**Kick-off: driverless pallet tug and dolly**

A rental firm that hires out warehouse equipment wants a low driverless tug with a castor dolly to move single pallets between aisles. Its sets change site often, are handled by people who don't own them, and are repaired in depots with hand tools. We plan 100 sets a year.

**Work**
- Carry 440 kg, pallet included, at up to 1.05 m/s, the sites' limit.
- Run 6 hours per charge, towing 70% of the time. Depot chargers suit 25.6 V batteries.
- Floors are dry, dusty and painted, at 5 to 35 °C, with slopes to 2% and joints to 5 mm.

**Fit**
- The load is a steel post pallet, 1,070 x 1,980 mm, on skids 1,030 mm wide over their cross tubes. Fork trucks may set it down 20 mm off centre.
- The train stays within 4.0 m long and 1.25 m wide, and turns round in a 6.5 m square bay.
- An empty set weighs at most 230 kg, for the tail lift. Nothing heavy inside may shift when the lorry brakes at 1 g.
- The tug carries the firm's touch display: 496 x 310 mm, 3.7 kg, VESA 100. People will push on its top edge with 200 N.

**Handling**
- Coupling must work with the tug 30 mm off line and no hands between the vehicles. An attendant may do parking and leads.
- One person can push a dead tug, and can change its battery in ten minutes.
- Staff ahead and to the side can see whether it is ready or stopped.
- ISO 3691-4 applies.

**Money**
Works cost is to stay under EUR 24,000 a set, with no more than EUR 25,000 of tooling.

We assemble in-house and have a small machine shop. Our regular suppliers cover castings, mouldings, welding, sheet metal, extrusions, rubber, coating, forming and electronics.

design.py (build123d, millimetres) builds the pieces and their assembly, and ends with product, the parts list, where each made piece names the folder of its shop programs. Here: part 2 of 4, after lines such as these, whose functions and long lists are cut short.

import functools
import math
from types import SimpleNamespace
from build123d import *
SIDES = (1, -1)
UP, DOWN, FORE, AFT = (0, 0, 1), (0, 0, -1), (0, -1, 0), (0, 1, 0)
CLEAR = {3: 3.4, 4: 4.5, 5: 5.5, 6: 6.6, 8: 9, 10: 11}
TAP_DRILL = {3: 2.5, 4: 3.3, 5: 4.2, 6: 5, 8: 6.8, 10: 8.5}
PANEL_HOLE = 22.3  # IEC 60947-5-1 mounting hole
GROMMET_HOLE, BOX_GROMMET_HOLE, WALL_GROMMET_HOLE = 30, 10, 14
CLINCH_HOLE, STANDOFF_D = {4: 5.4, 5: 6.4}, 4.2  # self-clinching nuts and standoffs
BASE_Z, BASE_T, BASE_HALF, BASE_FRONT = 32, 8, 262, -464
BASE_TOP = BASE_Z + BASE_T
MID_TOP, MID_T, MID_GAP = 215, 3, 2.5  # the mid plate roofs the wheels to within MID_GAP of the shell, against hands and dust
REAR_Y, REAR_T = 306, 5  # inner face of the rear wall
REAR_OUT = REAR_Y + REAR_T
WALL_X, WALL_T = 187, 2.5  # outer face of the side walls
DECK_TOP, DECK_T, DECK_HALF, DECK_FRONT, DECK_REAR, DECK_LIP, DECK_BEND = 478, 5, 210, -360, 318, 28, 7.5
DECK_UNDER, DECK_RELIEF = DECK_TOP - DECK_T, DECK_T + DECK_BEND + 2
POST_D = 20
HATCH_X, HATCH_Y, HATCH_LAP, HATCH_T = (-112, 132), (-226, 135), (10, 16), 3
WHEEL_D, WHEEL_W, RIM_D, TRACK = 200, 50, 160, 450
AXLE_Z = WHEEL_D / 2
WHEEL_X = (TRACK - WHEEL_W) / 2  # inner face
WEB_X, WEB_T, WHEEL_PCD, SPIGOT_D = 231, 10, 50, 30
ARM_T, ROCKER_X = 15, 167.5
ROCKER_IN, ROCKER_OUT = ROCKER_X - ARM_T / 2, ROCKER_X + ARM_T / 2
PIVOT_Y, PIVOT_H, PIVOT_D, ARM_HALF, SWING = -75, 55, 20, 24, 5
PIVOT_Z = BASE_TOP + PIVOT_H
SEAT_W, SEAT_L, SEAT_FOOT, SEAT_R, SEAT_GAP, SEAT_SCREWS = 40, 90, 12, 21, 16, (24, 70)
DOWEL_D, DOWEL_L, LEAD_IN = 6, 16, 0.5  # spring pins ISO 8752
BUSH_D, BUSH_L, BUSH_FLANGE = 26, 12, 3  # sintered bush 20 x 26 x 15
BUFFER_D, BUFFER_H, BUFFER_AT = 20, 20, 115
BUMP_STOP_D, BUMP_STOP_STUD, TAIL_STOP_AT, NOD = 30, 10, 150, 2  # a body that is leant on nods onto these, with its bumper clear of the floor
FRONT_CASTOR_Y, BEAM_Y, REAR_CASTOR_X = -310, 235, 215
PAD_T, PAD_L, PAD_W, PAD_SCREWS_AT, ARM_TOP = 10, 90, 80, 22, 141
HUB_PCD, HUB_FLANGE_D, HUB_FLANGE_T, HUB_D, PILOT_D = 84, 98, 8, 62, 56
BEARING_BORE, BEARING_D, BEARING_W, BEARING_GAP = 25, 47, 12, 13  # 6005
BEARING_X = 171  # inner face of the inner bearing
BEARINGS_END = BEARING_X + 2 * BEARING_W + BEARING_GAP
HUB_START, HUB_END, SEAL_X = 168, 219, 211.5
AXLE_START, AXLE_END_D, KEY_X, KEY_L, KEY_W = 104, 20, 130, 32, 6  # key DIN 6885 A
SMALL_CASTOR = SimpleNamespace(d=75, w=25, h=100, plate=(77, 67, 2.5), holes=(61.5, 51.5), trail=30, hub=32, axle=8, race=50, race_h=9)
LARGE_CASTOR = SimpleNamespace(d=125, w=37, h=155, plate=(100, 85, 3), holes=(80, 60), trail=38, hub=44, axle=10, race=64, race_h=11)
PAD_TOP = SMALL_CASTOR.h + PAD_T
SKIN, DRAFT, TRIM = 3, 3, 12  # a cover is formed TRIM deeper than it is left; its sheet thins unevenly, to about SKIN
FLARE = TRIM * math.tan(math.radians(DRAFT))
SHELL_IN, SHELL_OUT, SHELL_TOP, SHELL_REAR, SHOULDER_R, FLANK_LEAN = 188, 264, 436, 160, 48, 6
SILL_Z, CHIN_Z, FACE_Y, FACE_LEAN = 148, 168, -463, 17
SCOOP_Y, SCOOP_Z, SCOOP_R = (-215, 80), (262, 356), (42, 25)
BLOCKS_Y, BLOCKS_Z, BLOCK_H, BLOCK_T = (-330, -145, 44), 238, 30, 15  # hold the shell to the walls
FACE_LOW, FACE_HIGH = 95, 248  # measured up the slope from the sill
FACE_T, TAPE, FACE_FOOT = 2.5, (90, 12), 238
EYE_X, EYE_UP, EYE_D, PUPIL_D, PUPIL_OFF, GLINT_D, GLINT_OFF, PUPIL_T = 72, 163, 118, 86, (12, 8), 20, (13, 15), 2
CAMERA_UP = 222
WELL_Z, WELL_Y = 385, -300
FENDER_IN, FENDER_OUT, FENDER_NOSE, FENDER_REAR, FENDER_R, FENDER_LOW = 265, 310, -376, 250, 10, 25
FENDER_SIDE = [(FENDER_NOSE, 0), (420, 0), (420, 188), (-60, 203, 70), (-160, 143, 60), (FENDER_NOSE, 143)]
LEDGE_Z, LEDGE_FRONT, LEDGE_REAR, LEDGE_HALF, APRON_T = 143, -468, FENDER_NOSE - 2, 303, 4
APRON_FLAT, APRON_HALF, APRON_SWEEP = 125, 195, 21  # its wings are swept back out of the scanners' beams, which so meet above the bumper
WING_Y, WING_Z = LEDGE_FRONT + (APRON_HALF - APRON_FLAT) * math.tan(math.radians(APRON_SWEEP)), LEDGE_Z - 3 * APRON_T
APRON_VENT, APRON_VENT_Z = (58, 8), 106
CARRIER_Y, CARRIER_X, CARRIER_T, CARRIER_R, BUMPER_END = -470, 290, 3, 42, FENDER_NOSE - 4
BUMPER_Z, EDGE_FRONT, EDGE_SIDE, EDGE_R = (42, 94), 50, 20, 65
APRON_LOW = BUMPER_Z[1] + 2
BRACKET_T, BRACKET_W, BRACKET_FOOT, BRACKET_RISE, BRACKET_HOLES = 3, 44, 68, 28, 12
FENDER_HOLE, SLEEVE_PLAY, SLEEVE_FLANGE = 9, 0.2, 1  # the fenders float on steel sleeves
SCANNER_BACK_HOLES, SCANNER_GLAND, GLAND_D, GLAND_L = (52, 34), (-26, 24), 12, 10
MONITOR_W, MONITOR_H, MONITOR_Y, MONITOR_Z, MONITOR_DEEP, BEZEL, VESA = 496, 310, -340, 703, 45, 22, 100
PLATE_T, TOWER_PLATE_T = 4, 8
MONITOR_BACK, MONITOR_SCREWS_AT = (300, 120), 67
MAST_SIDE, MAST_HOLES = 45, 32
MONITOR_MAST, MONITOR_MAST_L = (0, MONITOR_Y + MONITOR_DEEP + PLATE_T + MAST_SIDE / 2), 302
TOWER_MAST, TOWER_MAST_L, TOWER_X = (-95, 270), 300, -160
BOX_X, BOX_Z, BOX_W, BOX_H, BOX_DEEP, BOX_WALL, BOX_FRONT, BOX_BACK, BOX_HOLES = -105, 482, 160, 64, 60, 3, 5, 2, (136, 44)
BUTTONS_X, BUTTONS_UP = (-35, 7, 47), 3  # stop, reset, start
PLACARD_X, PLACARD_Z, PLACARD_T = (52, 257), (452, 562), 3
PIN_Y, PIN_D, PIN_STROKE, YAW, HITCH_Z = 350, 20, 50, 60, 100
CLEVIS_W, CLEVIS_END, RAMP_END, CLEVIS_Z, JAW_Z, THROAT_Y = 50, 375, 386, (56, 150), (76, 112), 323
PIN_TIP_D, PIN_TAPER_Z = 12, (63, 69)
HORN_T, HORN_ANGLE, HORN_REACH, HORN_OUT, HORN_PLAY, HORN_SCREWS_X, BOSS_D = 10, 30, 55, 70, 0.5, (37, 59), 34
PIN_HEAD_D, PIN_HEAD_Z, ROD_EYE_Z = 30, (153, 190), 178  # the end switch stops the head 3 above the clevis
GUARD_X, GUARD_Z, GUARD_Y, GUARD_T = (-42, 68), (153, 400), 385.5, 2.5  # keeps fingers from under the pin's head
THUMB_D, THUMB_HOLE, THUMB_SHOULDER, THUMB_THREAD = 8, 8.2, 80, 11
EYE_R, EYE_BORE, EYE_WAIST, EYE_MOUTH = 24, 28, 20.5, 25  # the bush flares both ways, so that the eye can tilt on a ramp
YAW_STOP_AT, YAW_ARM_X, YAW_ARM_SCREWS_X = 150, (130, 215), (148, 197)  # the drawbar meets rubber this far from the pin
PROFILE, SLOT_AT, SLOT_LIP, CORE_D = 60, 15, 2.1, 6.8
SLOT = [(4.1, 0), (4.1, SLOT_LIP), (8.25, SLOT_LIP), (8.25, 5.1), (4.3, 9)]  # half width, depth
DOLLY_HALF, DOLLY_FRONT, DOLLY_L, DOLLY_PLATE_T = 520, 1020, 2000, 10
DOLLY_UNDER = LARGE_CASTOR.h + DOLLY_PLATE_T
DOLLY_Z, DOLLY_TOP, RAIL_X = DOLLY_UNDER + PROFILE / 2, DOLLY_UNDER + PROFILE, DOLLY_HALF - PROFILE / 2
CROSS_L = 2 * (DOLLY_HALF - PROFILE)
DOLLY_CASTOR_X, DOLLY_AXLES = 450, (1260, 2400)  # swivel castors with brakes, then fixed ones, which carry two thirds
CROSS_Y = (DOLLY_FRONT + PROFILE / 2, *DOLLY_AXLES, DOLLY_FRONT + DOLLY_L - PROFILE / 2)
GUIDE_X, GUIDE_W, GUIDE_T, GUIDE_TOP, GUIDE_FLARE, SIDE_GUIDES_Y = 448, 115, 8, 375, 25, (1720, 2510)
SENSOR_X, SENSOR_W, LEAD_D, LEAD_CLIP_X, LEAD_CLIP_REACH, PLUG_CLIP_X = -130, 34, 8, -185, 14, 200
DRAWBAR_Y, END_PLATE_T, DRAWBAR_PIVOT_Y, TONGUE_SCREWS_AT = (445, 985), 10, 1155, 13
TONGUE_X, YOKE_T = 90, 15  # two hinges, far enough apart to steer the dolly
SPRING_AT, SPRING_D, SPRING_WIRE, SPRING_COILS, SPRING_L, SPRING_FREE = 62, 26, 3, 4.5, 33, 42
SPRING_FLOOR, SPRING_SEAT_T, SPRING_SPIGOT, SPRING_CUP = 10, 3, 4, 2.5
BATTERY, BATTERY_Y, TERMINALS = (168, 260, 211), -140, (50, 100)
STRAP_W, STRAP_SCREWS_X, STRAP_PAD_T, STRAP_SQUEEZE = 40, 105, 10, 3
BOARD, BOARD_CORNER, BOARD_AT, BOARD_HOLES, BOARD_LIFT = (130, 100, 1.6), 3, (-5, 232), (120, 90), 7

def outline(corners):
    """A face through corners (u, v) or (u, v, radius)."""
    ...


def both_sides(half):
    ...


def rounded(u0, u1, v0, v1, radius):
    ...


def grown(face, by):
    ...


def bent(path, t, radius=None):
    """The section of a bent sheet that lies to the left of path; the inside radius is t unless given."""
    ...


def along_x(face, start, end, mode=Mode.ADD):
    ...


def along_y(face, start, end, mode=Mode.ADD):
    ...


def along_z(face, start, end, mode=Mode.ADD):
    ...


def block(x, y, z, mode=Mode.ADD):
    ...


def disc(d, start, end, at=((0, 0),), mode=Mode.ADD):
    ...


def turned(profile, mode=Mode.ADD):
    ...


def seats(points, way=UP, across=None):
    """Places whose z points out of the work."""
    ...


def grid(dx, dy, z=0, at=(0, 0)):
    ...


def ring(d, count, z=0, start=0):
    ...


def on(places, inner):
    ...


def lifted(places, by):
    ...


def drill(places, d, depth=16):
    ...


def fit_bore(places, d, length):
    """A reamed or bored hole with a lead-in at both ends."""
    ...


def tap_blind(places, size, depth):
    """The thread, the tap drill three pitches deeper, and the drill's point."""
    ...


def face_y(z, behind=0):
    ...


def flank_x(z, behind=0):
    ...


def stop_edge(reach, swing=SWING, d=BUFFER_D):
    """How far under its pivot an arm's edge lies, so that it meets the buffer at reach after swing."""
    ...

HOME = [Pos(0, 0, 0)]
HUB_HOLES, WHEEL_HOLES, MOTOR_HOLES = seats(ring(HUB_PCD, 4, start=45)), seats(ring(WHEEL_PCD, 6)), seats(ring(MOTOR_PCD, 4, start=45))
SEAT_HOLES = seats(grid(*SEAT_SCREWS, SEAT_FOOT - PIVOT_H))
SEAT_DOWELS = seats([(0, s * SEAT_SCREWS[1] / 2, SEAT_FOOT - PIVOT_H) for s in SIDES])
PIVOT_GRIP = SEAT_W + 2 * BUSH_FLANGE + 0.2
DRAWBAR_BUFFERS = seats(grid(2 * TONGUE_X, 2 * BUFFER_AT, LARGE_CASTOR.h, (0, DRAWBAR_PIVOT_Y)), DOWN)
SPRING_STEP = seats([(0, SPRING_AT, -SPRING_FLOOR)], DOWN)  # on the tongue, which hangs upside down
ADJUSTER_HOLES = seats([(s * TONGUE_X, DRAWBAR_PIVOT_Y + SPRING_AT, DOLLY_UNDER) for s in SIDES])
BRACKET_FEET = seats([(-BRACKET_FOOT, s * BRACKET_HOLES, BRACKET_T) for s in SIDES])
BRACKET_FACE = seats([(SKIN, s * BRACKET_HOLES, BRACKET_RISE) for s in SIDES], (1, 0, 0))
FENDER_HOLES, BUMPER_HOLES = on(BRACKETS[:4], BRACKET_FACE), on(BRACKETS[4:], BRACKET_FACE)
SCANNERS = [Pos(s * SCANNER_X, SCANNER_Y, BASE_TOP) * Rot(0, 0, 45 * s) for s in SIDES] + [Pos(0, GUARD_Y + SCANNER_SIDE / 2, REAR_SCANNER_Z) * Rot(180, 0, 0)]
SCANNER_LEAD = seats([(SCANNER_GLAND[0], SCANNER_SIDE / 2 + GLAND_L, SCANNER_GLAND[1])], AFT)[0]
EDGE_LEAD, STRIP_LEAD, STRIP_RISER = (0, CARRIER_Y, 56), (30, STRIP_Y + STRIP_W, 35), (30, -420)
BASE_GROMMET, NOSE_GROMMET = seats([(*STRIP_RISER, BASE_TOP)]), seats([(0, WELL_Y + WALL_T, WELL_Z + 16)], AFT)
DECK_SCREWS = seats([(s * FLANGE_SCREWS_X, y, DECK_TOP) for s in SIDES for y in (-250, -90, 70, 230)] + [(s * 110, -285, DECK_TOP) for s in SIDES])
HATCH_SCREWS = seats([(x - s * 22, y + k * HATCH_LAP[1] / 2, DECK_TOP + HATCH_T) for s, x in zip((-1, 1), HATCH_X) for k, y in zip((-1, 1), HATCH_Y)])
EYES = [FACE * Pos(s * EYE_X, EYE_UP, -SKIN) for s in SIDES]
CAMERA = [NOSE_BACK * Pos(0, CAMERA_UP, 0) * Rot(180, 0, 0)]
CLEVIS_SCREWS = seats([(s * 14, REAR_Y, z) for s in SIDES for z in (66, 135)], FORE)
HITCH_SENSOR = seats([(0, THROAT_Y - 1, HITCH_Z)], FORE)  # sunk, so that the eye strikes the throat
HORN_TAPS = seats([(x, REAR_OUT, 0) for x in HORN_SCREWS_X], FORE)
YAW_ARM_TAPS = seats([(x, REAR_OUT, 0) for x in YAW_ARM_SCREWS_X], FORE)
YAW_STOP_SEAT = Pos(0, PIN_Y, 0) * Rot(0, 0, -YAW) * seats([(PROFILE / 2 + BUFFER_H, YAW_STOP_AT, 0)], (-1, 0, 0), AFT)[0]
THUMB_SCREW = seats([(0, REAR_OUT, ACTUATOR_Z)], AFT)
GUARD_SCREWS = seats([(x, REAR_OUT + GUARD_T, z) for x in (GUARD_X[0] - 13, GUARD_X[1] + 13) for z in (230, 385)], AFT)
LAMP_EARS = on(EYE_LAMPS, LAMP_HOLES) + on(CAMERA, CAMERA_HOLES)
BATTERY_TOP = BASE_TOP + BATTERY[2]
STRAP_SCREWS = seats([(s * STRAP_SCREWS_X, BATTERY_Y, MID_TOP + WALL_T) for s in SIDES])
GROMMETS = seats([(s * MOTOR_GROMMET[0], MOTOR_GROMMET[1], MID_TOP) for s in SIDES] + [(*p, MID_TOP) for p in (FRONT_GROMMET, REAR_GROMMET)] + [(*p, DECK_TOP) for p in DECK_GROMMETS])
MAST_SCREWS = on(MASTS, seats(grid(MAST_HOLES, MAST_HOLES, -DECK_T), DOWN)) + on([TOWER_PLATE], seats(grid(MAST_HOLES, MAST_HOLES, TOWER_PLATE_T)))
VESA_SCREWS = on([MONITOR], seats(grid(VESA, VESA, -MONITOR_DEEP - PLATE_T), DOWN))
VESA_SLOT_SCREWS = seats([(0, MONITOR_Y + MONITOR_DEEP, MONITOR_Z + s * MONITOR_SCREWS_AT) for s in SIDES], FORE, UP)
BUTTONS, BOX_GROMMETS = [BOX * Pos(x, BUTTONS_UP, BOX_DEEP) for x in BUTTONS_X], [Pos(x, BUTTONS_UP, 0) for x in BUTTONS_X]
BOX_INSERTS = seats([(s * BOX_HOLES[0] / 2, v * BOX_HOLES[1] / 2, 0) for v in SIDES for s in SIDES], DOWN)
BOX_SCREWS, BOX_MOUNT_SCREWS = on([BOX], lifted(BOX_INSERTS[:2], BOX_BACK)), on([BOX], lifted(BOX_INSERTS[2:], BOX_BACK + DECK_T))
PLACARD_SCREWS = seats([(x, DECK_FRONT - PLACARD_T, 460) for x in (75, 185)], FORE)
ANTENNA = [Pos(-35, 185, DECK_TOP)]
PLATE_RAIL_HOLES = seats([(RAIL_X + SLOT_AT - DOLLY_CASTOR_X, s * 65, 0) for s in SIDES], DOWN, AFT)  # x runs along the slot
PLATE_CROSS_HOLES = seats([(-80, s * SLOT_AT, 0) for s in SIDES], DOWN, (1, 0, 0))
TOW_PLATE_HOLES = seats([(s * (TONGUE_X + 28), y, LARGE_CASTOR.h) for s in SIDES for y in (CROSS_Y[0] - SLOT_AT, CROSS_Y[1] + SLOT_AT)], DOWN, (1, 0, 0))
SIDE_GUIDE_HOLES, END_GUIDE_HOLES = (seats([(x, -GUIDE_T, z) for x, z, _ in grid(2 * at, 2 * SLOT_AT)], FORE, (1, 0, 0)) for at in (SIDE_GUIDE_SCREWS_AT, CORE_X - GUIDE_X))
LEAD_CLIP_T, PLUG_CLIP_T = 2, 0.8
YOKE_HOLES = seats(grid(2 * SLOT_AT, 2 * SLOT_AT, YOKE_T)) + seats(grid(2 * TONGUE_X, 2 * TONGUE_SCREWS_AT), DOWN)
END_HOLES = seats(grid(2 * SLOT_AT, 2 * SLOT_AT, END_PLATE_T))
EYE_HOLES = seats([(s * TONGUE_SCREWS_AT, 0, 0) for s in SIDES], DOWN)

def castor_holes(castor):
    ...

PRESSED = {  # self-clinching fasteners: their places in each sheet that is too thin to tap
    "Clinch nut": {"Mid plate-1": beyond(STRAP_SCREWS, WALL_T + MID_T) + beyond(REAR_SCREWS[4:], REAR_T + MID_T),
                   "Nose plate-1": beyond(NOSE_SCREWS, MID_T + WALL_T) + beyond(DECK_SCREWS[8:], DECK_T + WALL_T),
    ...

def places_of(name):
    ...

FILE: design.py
def make_nose_plate():
    half = WALL_X - WALL_T - 0.5
    path = [(WELL_Y + 26, DECK_UNDER), (WELL_Y, DECK_UNDER), (WELL_Y, WELL_Z), (face_y(WELL_Z, SKIN), WELL_Z), (face_y(MID_TOP, SKIN), MID_TOP), (-400, MID_TOP)]
    with BuildPart() as plate:
        along_x(bent(path, WALL_T), -half, half)
        block((-45, 45), (WELL_Y - 1, WELL_Y + 30), (DECK_UNDER - 14, DECK_TOP), Mode.SUBTRACT)  # passes the mast's screws
        drill(EYES, EYE_D - 20, 6)
        drill(CAMERA, 20, 6)
        drill(LAMP_EARS, 3, 6)
        drill(places_of("Lidar screw"), CLEAR[3], 6)
        drill(NOSE_GROMMET, WALL_GROMMET_HOLE, 6)
        drill(PRESSED["Clinch nut"]["Nose plate-1"], CLINCH_HOLE[5], 3)
    return plate.part


def make_deck():
    low, bend = DECK_TOP - DECK_LIP, DECK_RELIEF
    with BuildPart() as deck:
        along_y(bent([(DECK_HALF, low), (DECK_HALF, DECK_TOP), (-DECK_HALF, DECK_TOP), (-DECK_HALF, low)], DECK_T, DECK_BEND), DECK_FRONT + bend, DECK_REAR - bend)
        along_x(bent([(DECK_REAR, low), (DECK_REAR, DECK_TOP), (DECK_FRONT, DECK_TOP), (DECK_FRONT, low)], DECK_T, DECK_BEND), bend - DECK_HALF, DECK_HALF - bend)
        along_z(rounded(*HATCH_X, *HATCH_Y, 12), DECK_UNDER, DECK_TOP, Mode.SUBTRACT)
        drill(HATCH_SCREWS, CLINCH_HOLE[5])
        drill(GROMMETS[4:], GROMMET_HOLE)
        drill(ANTENNA, PANEL_HOLE)
        drill(DECK_SCREWS, CLEAR[5])
        drill(MAST_SCREWS[:8], CLEAR[6])
        drill(BOX_MOUNT_SCREWS, CLEAR[4])
        drill(PLACARD_SCREWS, CLINCH_HOLE[4])
    return deck.part


def make_hatch():
    (left, right), (front, rear), (side, end) = HATCH_X, HATCH_Y, HATCH_LAP
    with BuildPart() as hatch:
        along_z(rounded(left - side, right + side, front - end, rear + end, 12), DECK_TOP, DECK_TOP + HATCH_T)
        drill(HATCH_SCREWS, CLEAR[5])
    return hatch.part


def post_profile(length):
    return [(0, 0), (POST_D / 2, 0, 0.5), (POST_D / 2, length, 0.5), (0, length)]


POST_L, APRON_POST_L, POST_THREAD = MID_TOP - MID_T - BASE_TOP, LEDGE_Z - APRON_T - BASE_TOP, 16


def post(length):
    with BuildPart() as bar:
        turned(post_profile(length))
        tap_blind(seats([(0, 0, length)]) + seats([(0, 0, 0)], DOWN), 8, POST_THREAD)
    return bar.part


def make_post():
    return post(POST_L)


def make_apron_post():
    return post(APRON_POST_L)


def make_cover_bracket():
    with BuildPart() as bracket:
        along_y(bent([(-BRACKET_FOOT - 12, 0), (0, 0), (0, BRACKET_RISE + 14)], BRACKET_T), -BRACKET_W / 2, BRACKET_W / 2)
        drill(BRACKET_FEET, CLEAR[6])
        drill(BRACKET_FACE, CLINCH_HOLE[5])
    return bracket.part


def make_battery_strap():
    top, side, foot = BATTERY_TOP + STRAP_PAD_T - STRAP_SQUEEZE, BATTERY[0] / 2 + 4, STRAP_SCREWS_X + 11
    with BuildPart() as strap:
        along_y(bent([(-foot, MID_TOP), (-side, MID_TOP), (-side, top), (side, top), (side, MID_TOP), (foot, MID_TOP)], WALL_T),
                BATTERY_Y - STRAP_W / 2, BATTERY_Y + STRAP_W / 2)
        drill(STRAP_SCREWS, CLEAR[5])
    return strap.part


def make_strap_pad():
    with BuildPart() as pad:
        along_z(rounded(-70, 70, 2 - STRAP_W / 2, STRAP_W / 2 - 2, 3), 0, STRAP_PAD_T)
    return pad.part


# ---------------------------------------------------------------- running gear

SEAT_SIDE = both_sides([(SEAT_L / 2, -PIVOT_H), (SEAT_L / 2, SEAT_FOOT - PIVOT_H), (SEAT_R, SEAT_FOOT - PIVOT_H, 9), (SEAT_R, SEAT_R, SEAT_R - 1)])
SEAT_SLOT_Z = -ARM_HALF - 5


def make_pivot_seat():
    with BuildPart() as seat:
        along_x(outline(SEAT_SIDE), -SEAT_W / 2, SEAT_W / 2)
        fit_bore(seats([(SEAT_W / 2, 0, 0)], (1, 0, 0)), BUSH_D, SEAT_W)
        block((-SEAT_GAP / 2, SEAT_GAP / 2), (-SEAT_L, SEAT_L), (SEAT_SLOT_Z, SEAT_R), Mode.SUBTRACT)
        drill(SEAT_HOLES, CLEAR[6], SEAT_FOOT + 1)
        drill(SEAT_DOWELS, DOWEL_D, SEAT_FOOT + 1)
    return seat.part


PIVOT_PIN = [(0, -PIVOT_GRIP - 5), (PIVOT_D / 2 - 0.02, -PIVOT_GRIP - 5, 1), (PIVOT_D / 2 - 0.02, 0), (14, 0), (14, 4, 0.5), (0, 4)]
PIVOT_GROOVE = (19, -PIVOT_GRIP - 1.3, -PIVOT_GRIP)  # DIN 471


def groove(d, start, end, out=60):
    turned([(d / 2, start), (out / 2, start), (out / 2, end), (d / 2, end)], Mode.SUBTRACT)


def make_pivot_pin():
    with BuildPart() as pin:
        turned(PIVOT_PIN)
        groove(*PIVOT_GROOVE)
    return pin.part


PIVOT_BORE, PIVOT_SET_SCREW = seats([(ARM_T / 2, 0, 0)], (1, 0, 0)), seats([(0, 0, ARM_HALF)])


def pivot_eye():
    """The reamed hole of an arm that lies in the YZ plane, and its set screw."""
    fit_bore(PIVOT_BORE, PIVOT_D, ARM_T)
    drill(PIVOT_SET_SCREW, 6, ARM_HALF)


def pad_seats(at):
    return seats([(0, at + s * PAD_SCREWS_AT, ARM_TOP - PIVOT_Z) for s in SIDES])


def pad_holes(at):
    drill(pad_seats(at), CLEAR[8], ARM_TOP - PAD_TOP + 1)


ROCKER_AXLE = (-PIVOT_Y, AXLE_Z - PIVOT_Z)
ROCKER_BOLTS = on([Pos(ARM_T / 2, *ROCKER_AXLE) * Rot(0, 90, 0)], HUB_HOLES)


def make_rocker():
    front, tail, castor = -stop_edge(BUFFER_AT), -stop_edge(TAIL_STOP_AT, NOD, BUMP_STOP_D), FRONT_CASTOR_Y - PIVOT_Y
    pad, top, end = PAD_TOP - PIVOT_Z, ARM_TOP - PIVOT_Z, TAIL_STOP_AT + 24
    (y, z), boss = ROCKER_AXLE, HUB_FLANGE_D / 2 + 1
    side = [(castor - 40, pad, 4), (castor + 48, pad, 8), (-BUFFER_AT - 14, front, 8), (y - boss, front, 10), (y - 24, z + 4 - boss, 14), (y + 26, z + 4 - boss, 14),
            (y + boss, tail, 8), (end, tail, 4), (end, z + 12, 10), (y + 42, z + boss, 20), (y - 38, z + boss, 20), (18, ARM_HALF, 10), (-40, ARM_HALF, 40),
            (castor + 70, top, 40), (castor - 40, top, 8)]
    with BuildPart() as rocker:
        along_x(outline(side), -ARM_T / 2, ARM_T / 2)
        fit_bore(seats([(ARM_T / 2, y, z)], (1, 0, 0)), PILOT_D, ARM_T)
        drill(ROCKER_BOLTS, CLEAR[6])
        pivot_eye()
        pad_holes(castor)
    return rocker.part


def make_castor_beam():
    low, pad, top = -stop_edge(BUFFER_AT), PAD_TOP - PIVOT_Z, ARM_TOP - PIVOT_Z
    half = [(BUFFER_AT + 14, low, 8), (REAR_CASTOR_X - 52, pad, 8), (REAR_CASTOR_X + 38, pad, 4), (REAR_CASTOR_X + 38, top, 8), (REAR_CASTOR_X - 75, top, 40), (40, ARM_HALF, 40)]
    with BuildPart() as beam:
        along_x(outline(both_sides(half)), -ARM_T / 2, ARM_T / 2)
        pivot_eye()
        for s in SIDES:
            pad_holes(s * REAR_CASTOR_X)
    return beam.part


def make_castor_pad():
    with BuildPart() as pad:
        along_z(rounded(-PAD_L / 2, PAD_L / 2, -PAD_W / 2, PAD_W / 2, 10), 0, PAD_T)
        drill(castor_holes(SMALL_CASTOR) + seats(ring(2 * PAD_SCREWS_AT, 4)), 8)  # one pad serves rocker and beam
    return pad.part


# The turned pieces of the hub are measured along the axle from the middle of the tug.
HUB_OUTSIDE = [(PILOT_D / 2 - 0.02, HUB_START, 0.8), (PILOT_D / 2 - 0.02, ROCKER_OUT), (HUB_FLANGE_D / 2, ROCKER_OUT, 0.5), (HUB_FLANGE_D / 2, ROCKER_OUT + HUB_FLANGE_T, 0.5),
               (HUB_D / 2, ROCKER_OUT + HUB_FLANGE_T), (HUB_D / 2, HUB_END, 1)]
HUB_INSIDE = [(BEARING_D / 2, HUB_END, 0.8), (BEARING_D / 2, BEARING_X), (21, BEARING_X), (21, HUB_START)]
HUB_GROOVE = (49.5, BEARINGS_END, BEARINGS_END + 2)  # DIN 472
AXLE_SHAFT = [(0, AXLE_START), (AXLE_END_D / 2 - 0.01, AXLE_START, 1), (AXLE_END_D / 2 - 0.01, 164), (BEARING_BORE / 2 + 0.005, 164, 1), (BEARING_BORE / 2 + 0.005, BEARINGS_END),
              (15, BEARINGS_END, 0.8), (15, WEB_X - WEB_T), (35, WEB_X - WEB_T, 0.5), (35, WEB_X, 0.5),
              (SPIGOT_D / 2 - 0.02, WEB_X), (SPIGOT_D / 2 - 0.02, WEB_X + 9, 1), (0, WEB_X + 9)]
AXLE_GROOVE = (23.9, BEARING_X - 1.3, BEARING_X)  # DIN 471
KEYWAY_DEPTH = 3.5
WHEEL_CENTRE = [(SPIGOT_D / 2, WEB_X, 0.5), (70, WEB_X, 3), (70, WHEEL_X, 1), (RIM_D / 2 - 0.05, WHEEL_X, 1), (RIM_D / 2 - 0.05, WHEEL_X + WHEEL_W, 1),
                (70, WHEEL_X + WHEEL_W, 1), (70, WEB_X + WEB_T, 3), (SPIGOT_D / 2, WEB_X + WEB_T, 0.5)]
INNER_SPACER, OUTER_SPACER = (25.2, 30), (42, 46.8)


def make_bearing_housing():
    with BuildPart() as housing:
        turned(HUB_OUTSIDE + HUB_INSIDE)
        disc(*HUB_GROOVE, mode=Mode.SUBTRACT)
        drill(lifted(HUB_HOLES, ROCKER_OUT), CLEAR[6])
    return housing.part


def key_outline():
    return Face(Wire([Edge.make_line((-KEY_W / 2, (KEY_W - KEY_L) / 2), (-KEY_W / 2, (KEY_L - KEY_W) / 2)),
                      Edge.make_three_point_arc((-KEY_W / 2, (KEY_L - KEY_W) / 2), (0, KEY_L / 2), (KEY_W / 2, (KEY_L - KEY_W) / 2)),
                      Edge.make_line((KEY_W / 2, (KEY_L - KEY_W) / 2), (KEY_W / 2, (KEY_W - KEY_L) / 2)),
                      Edge.make_three_point_arc((KEY_W / 2, (KEY_W - KEY_L) / 2), (0, -KEY_L / 2), (-KEY_W / 2, (KEY_W - KEY_L) / 2))])).moved(Pos(0, KEY_X))


def make_axle():
    with BuildPart() as axle:
        turned(AXLE_SHAFT)
        groove(*AXLE_GROOVE)
        along_x(key_outline(), AXLE_END_D / 2 - KEYWAY_DEPTH, AXLE_END_D, Mode.SUBTRACT)
        drill(lifted(WHEEL_HOLES, WEB_X), 8, WEB_T + 1)
    return axle.part


def make_wheel_centre():
    with BuildPart() as wheel:
        turned(WHEEL_CENTRE)
        drill(lifted(WHEEL_HOLES, WEB_X), CLEAR[8])
    return wheel.part


def sleeve_profile(bore, outside, length, edge=0.3):
    return [(bore / 2, 0, edge), (outside / 2, 0, edge), (outside / 2, length, edge), (bore / 2, length, edge)]


def sleeve(bore, outside, length):
    with BuildPart() as tube:
        turned(sleeve_profile(bore, outside, length))
    return tube.part


def make_inner_spacer():
    return sleeve(*INNER_SPACER, BEARING_GAP)


def make_outer_spacer():
    return sleeve(*OUTER_SPACER, BEARING_GAP)


# ---------------------------------------------------------------- covers

def shell_side(wall):
    """The shell from the side, as it is formed: deeper and longer than it is left."""
    low, tail, draft = SILL_Z - 60, SHELL_REAR + 8, math.tan(math.radians(DRAFT))
    side = outline([(face_y(CHIN_Z) - (CHIN_Z - low) * draft, low), (face_y(CHIN_Z), CHIN_Z, 80), (face_y(SHELL_TOP), SHELL_TOP, 80), (-120, SHELL_TOP, 900),
                    (tail, 404, 56), (tail + (404 - low) * draft, low)])
    return grown(side, -wall) if wall else side


@functools.cache
def shell_body(wall):
    """The blue shell as one solid, or with wall the room inside it."""
    lean, draft = math.radians(FLANK_LEAN), math.radians(DRAFT)
    (front, rear), (low, high), run = SCOOP_Y, SCOOP_Z, 10 - wall * math.tan(math.radians(15))
    floor = Plane((flank_x(high), 0, high), x_dir=AFT, z_dir=(math.cos(draft), 0, math.sin(draft))).offset(-wall)
    scoop = outline([(front + run, low - high + run, SCOOP_R[0] - run), (rear - run, low - high + run, SCOOP_R[1] - run), (rear - run, 10), (front + run, 10)])
    with BuildPart() as body:
        along_x(shell_side(wall), 0, 300)
        split(bisect_by=Plane((SHELL_OUT, 0, SILL_Z), z_dir=(math.cos(lean), 0, math.sin(lean))).offset(-wall), keep=Keep.BOTTOM)
        fillet(body.faces().sort_by(Axis.X)[-1].edges().filter_by(lambda e: e.center().Z > 100), SHOULDER_R - wall)
        extrude(floor * scoop, 8, dir=floor.z_dir, taper=-60, mode=Mode.SUBTRACT)
        split(bisect_by=Plane.XY.offset(SILL_Z - TRIM))
        mirror(about=Plane.YZ)
    return body.part


@functools.cache
def fender_body(wall):
    """The black wheel cover as one solid, or with wall the room inside it."""
    tail = Plane((FENDER_OUT, FENDER_REAR, 0), z_dir=(math.sin(math.radians(52)), math.cos(math.radians(52)), 0))
    with BuildPart() as body:
        extrude(Plane.YZ.offset(FENDER_IN - TRIM) * grown(outline(FENDER_SIDE), FLARE - wall), FENDER_OUT - FENDER_IN + TRIM - wall, dir=(1, 0, 0), taper=DRAFT)
        split(bisect_by=tail.offset(-wall), keep=Keep.BOTTOM)
        sharp = [e for e in body.edges() if e.bounding_box().max.X > FENDER_IN + 1 and (e.bounding_box().size.X < 1 or not -300 < e.center().Y < 200)]
        fillet(sharp, FENDER_R - wall)
    return body.part


def make_shell():
    with BuildPart() as shell:
        add(shell_body(0))
        add(shell_body(SKIN), mode=Mode.SUBTRACT)
        split(bisect_by=Plane.XY.offset(SILL_Z))  # its lower edge runs straight on behind the fenders
        split(bisect_by=Plane.XZ.offset(-SHELL_REAR))  # air enters at its open tail
        block((-SHELL_IN, SHELL_IN), (FACE_Y, SHELL_REAR), (FACE_FOOT, SHELL_TOP + 1), Mode.SUBTRACT)
    return shell.part


def fender(s):
    with BuildPart() as shell:
        add(fender_body(0))
        add(fender_body(SKIN), mode=Mode.SUBTRACT)
        split(bisect_by=Plane.YZ.offset(FENDER_IN))
        split(bisect_by=Plane.XY.offset(FENDER_LOW))
        drill(FENDER_HOLES[:4], FENDER_HOLE)
        if s < 0:
            mirror(about=Plane.YZ, mode=Mode.REPLACE)
    return shell.part


def make_left_fender():
    return fender(1)


def make_right_fender():
    return fender(-1)


INSERT_L, INSERT_HOLE = 8, (6, 11)


def make_shell_block():
    half, (d, deep) = BLOCK_H / 2, INSERT_HOLE
    with BuildPart() as lug:
        along_y(outline([(-half, 0), (half, 0), *[(u, WALL_X - flank_x(BLOCKS_Z + u, SKIN)) for u in (half, -half)]]), -BLOCK_T / 2, BLOCK_T / 2)
        turned([(0, 0), (d / 2, 0), (d / 2, -deep), (0, -deep - 0.3 * d)], Mode.SUBTRACT)
    return lug.part


def make_face_panel():
    half = [(SHELL_IN - 0.3, FACE_LOW + 0.3, 2), (SHELL_IN - 0.3, FACE_HIGH, 3), (34, FACE_HIGH, 3), (12, CAMERA_UP - 30, 8)]
    with BuildPart() as panel:
        along_z(outline(both_sides(half)), -FACE_T, 0)
        disc(EYE_D + 0.5, -SKIN, 0, [(s * EYE_X, EYE_UP) for s in SIDES], Mode.SUBTRACT)
    return panel.part


def make_face_tape():
    with BuildPart() as tape:
        Box(*TAPE, SKIN - FACE_T, align=(Align.CENTER, Align.CENTER, Align.MIN))
    return tape.part


def make_eye_lens():
    with BuildPart() as lens:  # opal window, lit from behind
        disc(EYE_D, 0, SKIN)
    return lens.part


def make_pupil():
    with BuildPart() as pupil:
        disc(PUPIL_D, -PUPIL_T / 2, PUPIL_T / 2)
        disc(GLINT_D, -PUPIL_T, PUPIL_T, [GLINT_OFF], Mode.SUBTRACT)
    return pupil.part


def make_apron():
    lip, low = APRON_FLAT - 6, APRON_LOW
    half = [(lip + 4, LEDGE_FRONT + 10), (lip + 4, LEDGE_FRONT), (LEDGE_HALF, LEDGE_FRONT, 36), (LEDGE_HALF, LEDGE_REAR, 3)]
    with BuildPart() as apron:  # the corners stay open for the scanners
        along_z(outline(both_sides(half)), LEDGE_Z - APRON_T, LEDGE_Z)
        along_x(bent([(LEDGE_FRONT + 20, LEDGE_Z), (LEDGE_FRONT, LEDGE_Z), (LEDGE_FRONT, low)], APRON_T), -lip, lip)
        along_z(bent(both_sides([(-APRON_HALF, WING_Y), (-APRON_FLAT, LEDGE_FRONT)]), APRON_T), low, WING_Z)
        along_y(rounded(-APRON_VENT[0] / 2, APRON_VENT[0] / 2, APRON_VENT_Z, APRON_VENT_Z + APRON_VENT[1], 3), LEDGE_FRONT, LEDGE_FRONT + APRON_T, Mode.SUBTRACT)
        drill(places_of("Post head screw")[4:], CLEAR[8])
    return apron.part


def make_bumper_carrier():
    with BuildPart() as carrier:
        along_z(bent(both_sides([(-CARRIER_X, BUMPER_END), (-CARRIER_X, CARRIER_Y)]), CARRIER_T, CARRIER_R), BASE_Z, BUMPER_Z[1])
        drill(BUMPER_HOLES, CLEAR[5])
        drill(seats([EDGE_LEAD], FORE), 7)
    return carrier.part


# ---------------------------------------------------------------- deck fittings

def slotted(side, slots):
    """The outline of a square profile with T-slots in each face."""
    face = [(1 - side / 2, -side / 2)]
    for at in slots:
        face += [(at - w, deep - side / 2) for w, deep in SLOT] + [(at + w, deep - side / 2) for w, deep in reversed(SLOT)]
    return quartered(face + [(side / 2 - 1, -side / 2)])


def quartered(points):
    return [(c * u - s * v, s * u + c * v, *rest) for c, s in ((1, 0), (0, 1), (-1, 0), (0, -1)) for u, v, *rest in points]


MAST_SECTION, MAST_VOID, MAST_THREAD = slotted(MAST_SIDE, [0]), quartered([(-6, -10.5), (6, -10.5)]), 18
MAST_CORES = [p[:2] for p in grid(MAST_HOLES, MAST_HOLES)]


def bar_ends(cores, length):
    return seats([(*p, 0) for p in cores], DOWN) + seats([(*p, length) for p in cores])


def mast(length, ends):
    with BuildPart() as bar:
        along_z(outline(MAST_SECTION), 0, length)
        along_z(outline(MAST_VOID), 0, length, Mode.SUBTRACT)
        disc(TAP_DRILL[6], 0, length, MAST_CORES, Mode.SUBTRACT)
        drill(bar_ends(MAST_CORES, length)[:4 * ends], 6, MAST_THREAD)
    return bar.part


def make_monitor_mast():
    return mast(MONITOR_MAST_L, 1)


def make_tower_mast():
    return mast(TOWER_MAST_L, 2)


def make_tower_plate():
    reach, half = TOWER_X - TOWER_MAST[0], MAST_SIDE / 2 + 5
    with BuildPart() as plate:
        along_z(rounded(reach - half, half, -half, half, 6), 0, TOWER_PLATE_T)
        disc(CLEAR[6], 0, TOWER_PLATE_T, MAST_CORES, Mode.SUBTRACT)
        disc(PANEL_HOLE, 0, TOWER_PLATE_T, [(reach, 0)], Mode.SUBTRACT)
    return plate.part


def make_monitor_plate():
    back, wide, high = MONITOR_Y + MONITOR_DEEP, VESA / 2 + 12, MONITOR_SCREWS_AT + 10
    with BuildPart() as plate:
        along_y(rounded(-wide, wide, MONITOR_Z - high, MONITOR_Z + high, 10), back, back + PLATE_T)
        drill(VESA_SCREWS, CLEAR[4])  # VESA MIS-D 100
        drill(VESA_SLOT_SCREWS, CLEAR[6])
    return plate.part


def make_button_box():
    w, h = BOX_W / 2, BOX_H / 2
    with BuildPart() as box:
        along_z(rounded(-w, w, -h, h, 14), 0, BOX_DEEP)
        fillet(box.faces().sort_by(Axis.Z)[-1].edges(), 6)
        along_z(rounded(BOX_WALL - w, w - BOX_WALL, BOX_WALL - h, h - BOX_WALL, 11), 0, BOX_DEEP - BOX_FRONT, Mode.SUBTRACT)
        disc(15, 0, 14, [p[:2] for p in grid(*BOX_HOLES)])
        drill(BOX_INSERTS, 5, 10)
        disc(PANEL_HOLE, BOX_DEEP - BOX_FRONT, BOX_DEEP, [(x, BUTTONS_UP) for x in BUTTONS_X], Mode.SUBTRACT)
    return box.part


def make_box_back():
    with BuildPart() as back:
        along_z(rounded(-BOX_W / 2, BOX_W / 2, -BOX_H / 2, BOX_H / 2, 14), -BOX_BACK, 0)
        drill(BOX_INSERTS, CLEAR[4])
        drill(BOX_GROMMETS, BOX_GROMMET_HOLE)
    return back.part


def make_placard():
    with BuildPart() as placard:
        along_y(rounded(*PLACARD_X, *PLACARD_Z, 8), DECK_FRONT - PLACARD_T, DECK_FRONT)
        drill(PLACARD_SCREWS, CLEAR[4])
    return placard.part

# ---------------------------------------------------------------- hitch

CLEVIS_SIDE = [(REAR_OUT, CLEVIS_Z[0]), (RAMP_END, CLEVIS_Z[0]), (RAMP_END, CLEVIS_Z[0] + 3), (RAMP_END - 22, JAW_Z[0]), (THROAT_Y, JAW_Z[0], 6),
               (THROAT_Y, JAW_Z[1], 6), (CLEVIS_END - 10, JAW_Z[1]), (CLEVIS_END, JAW_Z[1] + 10), (CLEVIS_END, CLEVIS_Z[1], 5), (REAR_OUT, CLEVIS_Z[1])]
CLEVIS_THREAD, SPRING_THREAD, SENSOR_HOLE, EDGE_THREAD = 17, 11, 13, 17
ROD_SOCKET_D, ROD_SOCKET_Z = 20.5, ROD_EYE_Z - 12
COUPLING_PIN = [(0, PIN_TAPER_Z[0]), (PIN_TIP_D / 2, PIN_TAPER_Z[0]), (PIN_D / 2 - 0.05, PIN_TAPER_Z[1]), (PIN_D / 2 - 0.05, PIN_HEAD_Z[0]), (PIN_HEAD_D / 2, PIN_HEAD_Z[0], 0.5),
                (PIN_HEAD_D / 2, PIN_HEAD_Z[1], 0.5), (ROD_SOCKET_D / 2, PIN_HEAD_Z[1]), (ROD_SOCKET_D / 2, ROD_SOCKET_Z), (0, ROD_SOCKET_Z)]
BOSS_L = HITCH_Z - ARM_T / 2 - JAW_Z[0]
EYE_BUSH = [(EYE_MOUTH / 2, -BOSS_L), (BOSS_D / 2 - 1, -BOSS_L, 0.5), (BOSS_D / 2, 8 - BOSS_L), (BOSS_D / 2, 0), (EYE_BORE / 2 + 0.04, 0), (EYE_BORE / 2 + 0.04, ARM_T, 0.5),
            (EYE_MOUTH / 2, ARM_T), (EYE_WAIST / 2, 6), (EYE_WAIST / 2, 2)]
SPRING_SEAT = [(4.2, 0), (SPRING_D / 2, 0, 0.5), (SPRING_D / 2, SPRING_SEAT_T), (SPRING_D / 2 - SPRING_WIRE - 0.3, SPRING_SEAT_T),
               (SPRING_D / 2 - SPRING_WIRE - 0.3, SPRING_SEAT_T + SPRING_SPIGOT, 1), (CLEAR[5] / 2, SPRING_SEAT_T + SPRING_SPIGOT), (CLEAR[5] / 2, SPRING_CUP), (4.2, SPRING_CUP)]
TONGUE_THREAD, EYE_END, TONGUE_START = 17, DRAWBAR_Y[0] - END_PLATE_T - PIN_Y, DRAWBAR_Y[1] + YOKE_T - DRAWBAR_PIVOT_Y
EYE_TAPS = seats([(s * TONGUE_SCREWS_AT, EYE_END, 0) for s in SIDES], AFT)
TONGUE_TAPS = seats([(0, TONGUE_START, s * TONGUE_SCREWS_AT) for s in SIDES], FORE)


def make_clevis():
    with BuildPart() as clevis:
        along_x(outline(CLEVIS_SIDE), -CLEVIS_W / 2, CLEVIS_W / 2)
        disc(PIN_D, *CLEVIS_Z, [(0, PIN_Y)], Mode.SUBTRACT)
        chamfer(clevis.faces().sort_by(Axis.Z)[-1].inner_wires()[0].edges(), 0.8)
        drill(HITCH_SENSOR, SENSOR_HOLE, 14)
        tap_blind(lifted(CLEVIS_SCREWS, -REAR_T), 10, CLEVIS_THREAD)
    return clevis.part


def make_coupling_pin():
    with BuildPart() as pin:
        turned(COUPLING_PIN)
        drill(seats([(0, 0, ROD_EYE_Z)], AFT), DOWEL_D, PIN_HEAD_D)
    return pin.part


def make_hitch_horn():
    angle, side, heel = math.radians(HORN_ANGLE), CLEVIS_W / 2 + 0.5, THROAT_Y + 7 - PIN_Y
    flank = [((BOSS_D / 2 + HORN_PLAY) / math.cos(angle) + y * math.tan(angle), PIN_Y + y, 2) for y in (HORN_REACH, heel)]
    with BuildPart() as horn:
        along_z(outline([(side, REAR_OUT), (HORN_OUT, REAR_OUT), (HORN_OUT, PIN_Y + 28, 20), *flank, (side, PIN_Y + heel)]), -HORN_T / 2, HORN_T / 2)
        tap_blind(HORN_TAPS, 6, EDGE_THREAD)
    return horn.part


def make_yaw_arm():
    tip = [(*tuple((YAW_STOP_SEAT * Pos(s * (BUMP_STOP_D / 2 + 7), 0, 0)).position)[:2], 4) for s in SIDES]
    with BuildPart() as arm:
        along_z(outline([*[(x, REAR_OUT) for x in YAW_ARM_X], *tip]), -ARM_T / 2, ARM_T / 2)
        tap_blind(YAW_ARM_TAPS + [YAW_STOP_SEAT], 8, EDGE_THREAD)
    return arm.part


def make_actuator_guard():
    (left, right), back = GUARD_X, REAR_OUT + GUARD_T
    with BuildPart() as guard:
        along_z(bent([(right + 23, back), (right, back), (right, GUARD_Y), (left, GUARD_Y), (left, back), (left - 23, back)], GUARD_T), *GUARD_Z)
        drill(GUARD_SCREWS + places_of("Rear scanner screw"), CLEAR[5])
        drill(on(SCANNERS[2:], [SCANNER_LEAD]), GLAND_D + 2)
        drill(THUMB_SCREW, THUMB_HOLE, THUMB_SHOULDER)
    return guard.part


def make_drawbar_eye():
    with BuildPart() as eye:
        block((-EYE_R, EYE_R), (0, EYE_END), (-ARM_T / 2, ARM_T / 2))
        disc(2 * EYE_R, -ARM_T / 2, ARM_T / 2)
        fit_bore([Pos(0, 0, ARM_T / 2)], EYE_BORE, ARM_T)
        tap_blind(EYE_TAPS, 8, TONGUE_THREAD)
    return eye.part


def make_eye_bush():
    with BuildPart() as bush:
        turned(EYE_BUSH)
    return bush.part


def make_drawbar_tongue():
    end, edge, notch = BUFFER_AT + 20, -stop_edge(BUFFER_AT), SPRING_D / 2 + 5
    step = [(SPRING_AT - notch, edge, 3), (SPRING_AT - notch, -SPRING_FLOOR, 3), (SPRING_AT + notch, -SPRING_FLOOR, 3), (SPRING_AT + notch, edge, 3)]
    with BuildPart() as tongue:  # its butt is milled square, so that both hinges line up
        along_x(outline([(TONGUE_START, edge), *step, (end, edge, 4), (end, 0, 8), (35, ARM_HALF, 40), (TONGUE_START, ARM_HALF)]), -ARM_T / 2, ARM_T / 2)
        pivot_eye()
        tap_blind(TONGUE_TAPS, 8, TONGUE_THREAD)
        tap_blind(SPRING_STEP, 5, SPRING_THREAD)
    return tongue.part


def make_drawbar_yoke():
    with BuildPart() as yoke:
        along_z(rounded(-TONGUE_X - 20, TONGUE_X + 20, -PROFILE / 2, PROFILE / 2, 8), 0, YOKE_T)
        drill(YOKE_HOLES, CLEAR[8])
    return yoke.part


def make_spring_seat():
    with BuildPart() as seat:  # the lower one is screwed to the tongue; the upper one's cup takes the adjuster's tip
        turned(SPRING_SEAT)
    return seat.part


def make_drawbar_spring():
    with BuildPart() as spring:
        disc(SPRING_D, 0, SPRING_L)
        disc(SPRING_D - 2 * SPRING_WIRE, 0, SPRING_L, mode=Mode.SUBTRACT)
    return spring.part


SINK_D = 2.24 * 8  # ISO 10642


def make_end_plate():
    with BuildPart() as plate:
        along_z(rounded(-PROFILE / 2, PROFILE / 2, -PROFILE / 2, PROFILE / 2, 3), 0, END_PLATE_T)
        drill(END_HOLES, CLEAR[8])
        with Locations(*EYE_HOLES):
            CounterSinkHole(CLEAR[8] / 2, SINK_D / 2, counter_sink_angle=90)
    return plate.part


# ---------------------------------------------------------------- dolly

PROFILE_SECTION = slotted(PROFILE, [-SLOT_AT, SLOT_AT])
PROFILE_VOID = quartered([(-9, -13), (-8.5, -19.5), (-4.5, -23.5), (-4.5, -27.5), (4.5, -27.5), (4.5, -23.5), (8.5, -19.5), (9, -13)])
PROFILE_CORES = [p[:2] for p in grid(2 * SLOT_AT, 2 * SLOT_AT)]
PROFILE_THREAD, KEY_HOLE, DRAWBAR_L = 25, 8, DRAWBAR_Y[1] - DRAWBAR_Y[0]
CROSS_CORES = [(k * SLOT_AT, -k * SLOT_AT) for k in SIDES]
RAIL_HOLES = seats([(PROFILE / 2, -k * SLOT_AT, y + k * SLOT_AT - DOLLY_FRONT) for y in CROSS_Y for k in SIDES], (1, 0, 0))


def profile_bar(length, tapped=(), holes=()):
    with BuildPart() as bar:
        along_z(outline(PROFILE_SECTION), 0, length)
        along_z(outline(PROFILE_VOID), 0, length, Mode.SUBTRACT)
        disc(CORE_D, 0, length, PROFILE_CORES, Mode.SUBTRACT)
        if tapped:
            drill(bar_ends(tapped, length), 8, PROFILE_THREAD)
        if holes:
            drill(holes, KEY_HOLE, PROFILE + 1)  # for the hex key
    return bar.part


def make_dolly_rail():
    return profile_bar(DOLLY_L, PROFILE_CORES, RAIL_HOLES)


def make_cross_member():
    return profile_bar(CROSS_L, CROSS_CORES)


def make_drawbar():
    return profile_bar(DRAWBAR_L, PROFILE_CORES)


def make_castor_mount():
    edge = DOLLY_HALF - DOLLY_CASTOR_X
    with BuildPart() as plate:
        along_z(outline([(edge, -80, 6), (edge, 80, 6), (-10, 80, 20), (-95, 32, 10), (-95, -32, 10), (-10, -80, 20)]), 0, DOLLY_PLATE_T)
        drill(PLATE_RAIL_HOLES + PLATE_CROSS_HOLES, CLEAR[6])
        drill(castor_holes(LARGE_CASTOR), 8)
    return plate.part


TOW_DOWELS = seats(grid(2 * TONGUE_X, SEAT_SCREWS[1], LARGE_CASTOR.h, (0, DRAWBAR_PIVOT_Y)), DOWN)


def make_tow_plate():
    with BuildPart() as plate:
        along_z(rounded(-TONGUE_X - 42, TONGUE_X + 42, CROSS_Y[0] - PROFILE / 2, CROSS_Y[1] + PROFILE / 2, 8), LARGE_CASTOR.h, DOLLY_UNDER)
        drill(TOW_PLATE_HOLES, CLEAR[6])
        along_z(rounded(50 - TONGUE_X, TONGUE_X - 50, CROSS_Y[0] + PROFILE / 2, CROSS_Y[1] - PROFILE / 2, 20), LARGE_CASTOR.h, DOLLY_UNDER, Mode.SUBTRACT)
        drill(DRAWBAR_BUFFERS + seats([p for s in SIDES for p in grid(*SEAT_SCREWS, LARGE_CASTOR.h, (s * TONGUE_X, DRAWBAR_PIVOT_Y))]), 6)
        drill(ADJUSTER_HOLES, 8)
        drill(TOW_DOWELS, DOWEL_D)
    return plate.part


def guide(width, low, high, tip, holes=END_GUIDE_HOLES):
    """A plate on the frame's side whose flared top leads the pallet in."""
    knee, low, high = high - DOLLY_Z - 45, low - DOLLY_Z, high - DOLLY_Z
    with BuildPart() as plate:
        along_x(bent([(0, low), (0, knee), (-45 * math.tan(math.radians(GUIDE_FLARE)), high)], GUIDE_T), -tip / 2, tip / 2)
        if width > tip:
            along_y(outline(both_sides([(width / 2, low, 6), (width / 2, 60, 20), (tip / 2, knee - 12)])), -GUIDE_T, 0)
        drill(holes, CLEAR[8])
    return plate.part


def make_front_guide():
    return guide(GUIDE_W, DOLLY_UNDER, GUIDE_TOP, 80)


def make_rear_guide():
    return guide(GUIDE_W + 25, 25, GUIDE_TOP, 110)  # reaches down as a heel guard


def make_side_guide():
    return guide(70, 85, 300, 70, SIDE_GUIDE_HOLES)


def make_controller_board():
    with BuildPart() as board:
        along_z(rounded(-BOARD[0] / 2, BOARD[0] / 2, -BOARD[1] / 2, BOARD[1] / 2, BOARD_CORNER), 0, BOARD[2])
        drill(seats(grid(*BOARD_HOLES)), 3.2)
    return board.part


# ---------------------------------------------------------------- bought: fasteners and bearings

SCREW_HEADS = {"ISO4762": {3: (5.5, 3), 4: (7, 4), 5: (8.5, 5), 6: (10, 6), 8: (13, 8), 10: (16, 10)},
               "ISO7380": {4: (7.6, 2.2), 5: (9.5, 2.75), 6: (10.5, 3.3), 8: (14, 4.4)}}
HEX_KEYS = {"ISO4762": {3: 2.5, 4: 3, 5: 4, 6: 5, 8: 6, 10: 8}, "ISO7380": {4: 2.5, 5: 3, 6: 4, 8: 5}, "ISO10642": {8: 5}, "ISO4026": {6: 3, 8: 4}}


@functools.cache
def make_screw(standard, d, length):
    across, high = SCREW_HEADS.get(standard, {}).get(d, (d, 0))
    head = {"ISO4762": [(d / 2, 0), (across / 2, 0), (across / 2, high, high / 10)],
            "ISO7380": [(d / 2, 0), (across / 2, 0), (across / 2, 0.2 * high), (0.42 * across, 0.6 * high), (0.3 * across, high)],
            "ISO10642": [(d / 2, (d - SINK_D) / 2), (SINK_D / 2, 0)], "ISO4026": [(d / 2, 0)]}[standard]
    with BuildPart() as screw:
        turned([(0, -length), (d / 2, -length, min(0.12 * d, 0.6)), *head, (0, high)])
        with BuildSketch(Plane.XY.offset(high)):
            RegularPolygon(HEX_KEYS[standard][d] / 2, 6, major_radius=False)
        extrude(amount=-0.55 * (high or d), mode=Mode.SUBTRACT)
    return screw.part


def make_ring(bore, outside, length):
    with BuildPart() as tube:
        disc(outside, 0, length)
        disc(bore, 0, length, mode=Mode.SUBTRACT)
    return tube.part


def make_insert(size):
    with BuildPart() as insert:
        disc(size + 1, -INSERT_L, 0)
        disc(size, -INSERT_L, 0, mode=Mode.SUBTRACT)
    return insert.part


def make_circlip(bore, outside, t):
    with BuildPart() as clip:
        add(make_ring(bore, outside, t))
        block((0, outside), (-2, 2), (0, t), Mode.SUBTRACT)
    return clip.part


EXTERNAL_CIRCLIP_T = 1.2  # ring thickness
EXTERNAL_CIRCLIP_LUG = 4  # height of the lugs, across the ring
EXTERNAL_CIRCLIP_B = 2.6  # ring's width opposite the gap
EXTERNAL_CIRCLIP_HOLE = 2  # plier holes
EXTERNAL_CIRCLIP_WIDE = 4  # width of a lug, along the ring
EXTERNAL_CIRCLIP_GROOVE = 19  # groove diameter
EXTERNAL_CIRCLIP_GAP = 3.6  # gap between the lugs, fitted


def make_external_circlip_ring():
    inner = EXTERNAL_CIRCLIP_GROOVE / 2  # it sits on the groove's floor
    across = EXTERNAL_CIRCLIP_GAP / 2 + EXTERNAL_CIRCLIP_WIDE / 2  # from the middle to a plier hole
    with BuildPart() as ring:
        with BuildSketch() as flat:
            with Locations((0, 0.2 * EXTERNAL_CIRCLIP_B)):
                Circle(inner + 0.8 * EXTERNAL_CIRCLIP_B)  # off centre: the ring thins towards its lugs
            with Locations((-across, -0.6 * inner), (across, -0.6 * inner)):
                Rectangle(EXTERNAL_CIRCLIP_WIDE, inner + EXTERNAL_CIRCLIP_LUG, align=(Align.CENTER, Align.MAX))
            Circle(inner + EXTERNAL_CIRCLIP_LUG, mode=Mode.INTERSECT)
            Circle(inner, mode=Mode.SUBTRACT)
            Rectangle(EXTERNAL_CIRCLIP_GAP, inner + 2 * EXTERNAL_CIRCLIP_LUG, align=(Align.CENTER, Align.MAX), mode=Mode.SUBTRACT)
            fillet(flat.vertices(), 0.15 * EXTERNAL_CIRCLIP_B)
            down = math.sqrt((inner + EXTERNAL_CIRCLIP_LUG - EXTERNAL_CIRCLIP_HOLE) ** 2 - across**2)
            with Locations((-across, -down), (across, -down)):
                Circle(EXTERNAL_CIRCLIP_HOLE / 2, mode=Mode.SUBTRACT)  # for the pliers
        extrude(amount=EXTERNAL_CIRCLIP_T)
    return ring.part


def make_shaft_seal():
    with BuildPart() as seal:
        turned([(BEARING_D / 2, 0), (BEARING_D / 2, 7), (16, 7), (15, 3), (15, 2), (17, 1.5), (18, 5), (21.5, 5), (21.5, 0)])
    return seal.part


def make_key():
    with BuildPart() as key:
        along_x(key_outline(), AXLE_END_D / 2 - KEYWAY_DEPTH, AXLE_END_D / 2 - KEYWAY_DEPTH + KEY_W)
    return key.part


def make_flanged_bush():
    with BuildPart() as bush:
        turned([(PIVOT_D / 2, -BUSH_L, 0.6), (BUSH_D / 2, -BUSH_L, 0.6), (BUSH_D / 2, 0), (16, 0), (16, BUSH_FLANGE, 0.6), (PIVOT_D / 2, BUSH_FLANGE, 0.6)])
    return bush.part


def make_fender_sleeve():
    with BuildPart() as collar:
        turned([(2.65, -SKIN - SLEEVE_PLAY), (4, -SKIN - SLEEVE_PLAY, 0.3), (4, 0), (7, 0), (7, SLEEVE_FLANGE, 0.3), (2.65, SLEEVE_FLANGE)])
    return collar.part


def make_buffer(d, size, stud):
    with BuildPart() as buffer:
        turned([(0, -stud), (size / 2, -stud, 0.6), (size / 2, 0), (d / 2, 0), (d / 2, BUFFER_H), (0, BUFFER_H)])
    return buffer.part


def make_slot_nut(size, length):
    with BuildPart() as nut:
        along_x(outline(both_sides([(6.2, -4.2), (8, -2.4), (8, 0), (3.9, 0), (3.9, 1.6)])), -length / 2, length / 2)
        disc(size, -5, 2, mode=Mode.SUBTRACT)
    return nut.part


def make_thumb_screw():
    r, head = THUMB_D / 2 - 0.02, THUMB_SHOULDER
    with BuildPart() as screw:
        turned([(0, -THUMB_THREAD), (3, -THUMB_THREAD, 0.6), (3, 0), (r, 0), (r, head), (15, head, 1), (15, head + 8, 1), (0, head + 8)])
    return screw.part


LEAD_CLIP_LOOP = seats([(0, LEAD_CLIP_REACH, LEAD_D / 2 + 2.8)], (1, 0, 0))[0]


def make_lead_clip():
    with BuildPart() as clip:
        along_z(rounded(-7.5, 7.5, -7.5, LEAD_CLIP_REACH, 4), 0, LEAD_CLIP_T)
        with Locations(LEAD_CLIP_LOOP):
            Cylinder(LEAD_D / 2 + 2.7, 15)
            Cylinder(LEAD_D / 2, 15, mode=Mode.SUBTRACT)
        drill(HOME, 6.4)
    return clip.part


def make_plug_clip():
    half = [(-13, 42), (-9, 35), (-17, 22), (-9, 9), (-9, 0)]
    with BuildPart() as clip:
        along_y(bent(both_sides(half), PLUG_CLIP_T, 1.6), -8, 8)
        drill(HOME, 6.4, 2)
    return clip.part


def make_spring_pin(length):
    r, wall, taper = DOWEL_D / 2, 1.2, 1.3
    with BuildPart() as pin:
        turned([(r - wall, -length), (r - wall / 2, -length), (r, taper - length), (r, -taper), (r - wall / 2, 0), (r - wall, 0)])
        block((-0.35, 0.35), (-DOWEL_D, 0), (-length, 0), Mode.SUBTRACT)
    return pin.part


def make_clinch_nut(d):
    with BuildPart() as nut:
        disc({4: 7.9, 5: 8.7}[d], 0, 2)
        disc(CLINCH_HOLE[d], -0.9, 0)
        disc(d, -0.9, 2, mode=Mode.SUBTRACT)
    return nut.part


def make_clinch_stud(d, length):
    with BuildPart() as stud:
        turned([(0, 0), (d / 2, 0), (d / 2, length, 0.4), (0, length)])
    return stud.part


def make_insert_nut(d):
    flats, steel, high = {3: (5.5, 2.4, 4), 4: (7, 3.2, 5)}[d]  # ISO 10511
    with BuildPart() as nut:
        add(make_lock_nut(d, flats, steel))
        turned([(d / 2, steel), (0.47 * flats, steel), (0.4 * flats, high), (d / 2, high)])
    return nut.part


def make_grommet(hole, bore, t):
    r, barb = hole / 2, (hole - bore) / 4
    with BuildPart() as grommet:
        turned([(bore / 2, 2, 0.5), (r + 2 * barb, 2, 0.8), (r + 2 * barb, 0), (r, 0), (r, -t), (r + barb, -t), (r + barb, -t - 0.6), (r - 0.5, -t - 2), (bore / 2, -t - 2, 0.5)])
    return grommet.part


def make_lock_nut(d, flats, high):
    with BuildPart() as nut:
        with BuildSketch():
            RegularPolygon(flats / 2, 6, major_radius=False)
            Circle(d / 2, mode=Mode.SUBTRACT)
        extrude(amount=high)
    return nut.part


# ---------------------------------------------------------------- bought: wheels and drives

def make_tyre():
    with BuildPart() as tyre:
        revolve(Plane.XZ * outline([(RIM_D / 2, 0), (WHEEL_D / 2, 1, 5), (WHEEL_D / 2, WHEEL_W - 1, 5), (RIM_D / 2, WHEEL_W)]), Axis.Z)
    return tyre.part


def castor_top(c):
    along_z(rounded(-c.plate[0] / 2, c.plate[0] / 2, -c.plate[1] / 2, c.plate[1] / 2, 6), -c.plate[2], 0)
    drill(castor_holes(c), 9 if c.d > 100 else 8.2)


def castor_axle(c, trail):
    t = c.plate[2]
    with Locations(Pos(-trail, 0, c.d / 2 - c.h) * Rot(90, 0, 0)):
        Cylinder(c.axle / 2, c.hub + 2 * t)
        with Locations(*[(0, 0, s * (c.hub / 2 + t + 2.4)) for s in SIDES]):
            Cylinder(0.85 * c.axle, 4.8)


def castor_legs(c, top, crown, trail):
    t, axle = c.plate[2], c.d / 2 - c.h
    with BuildPart() as legs:
        along_x(bent([(c.hub / 2 + t, -c.h), (c.hub / 2 + t, top), (-c.hub / 2 - t, top), (-c.hub / 2 - t, -c.h)], t), -c.d, c.d)
        side = [(crown / 2, top), (-crown / 2, top), (-crown / 2, top - c.race_h), (-trail - 1.5 * c.axle, axle - 1.3 * c.axle, c.axle),
                (1.1 * c.axle - trail, axle - 1.3 * c.axle, c.axle), (crown / 2, top - c.race_h)]
        along_y(outline(side), -c.d, c.d, Mode.INTERSECT)
    return legs.part
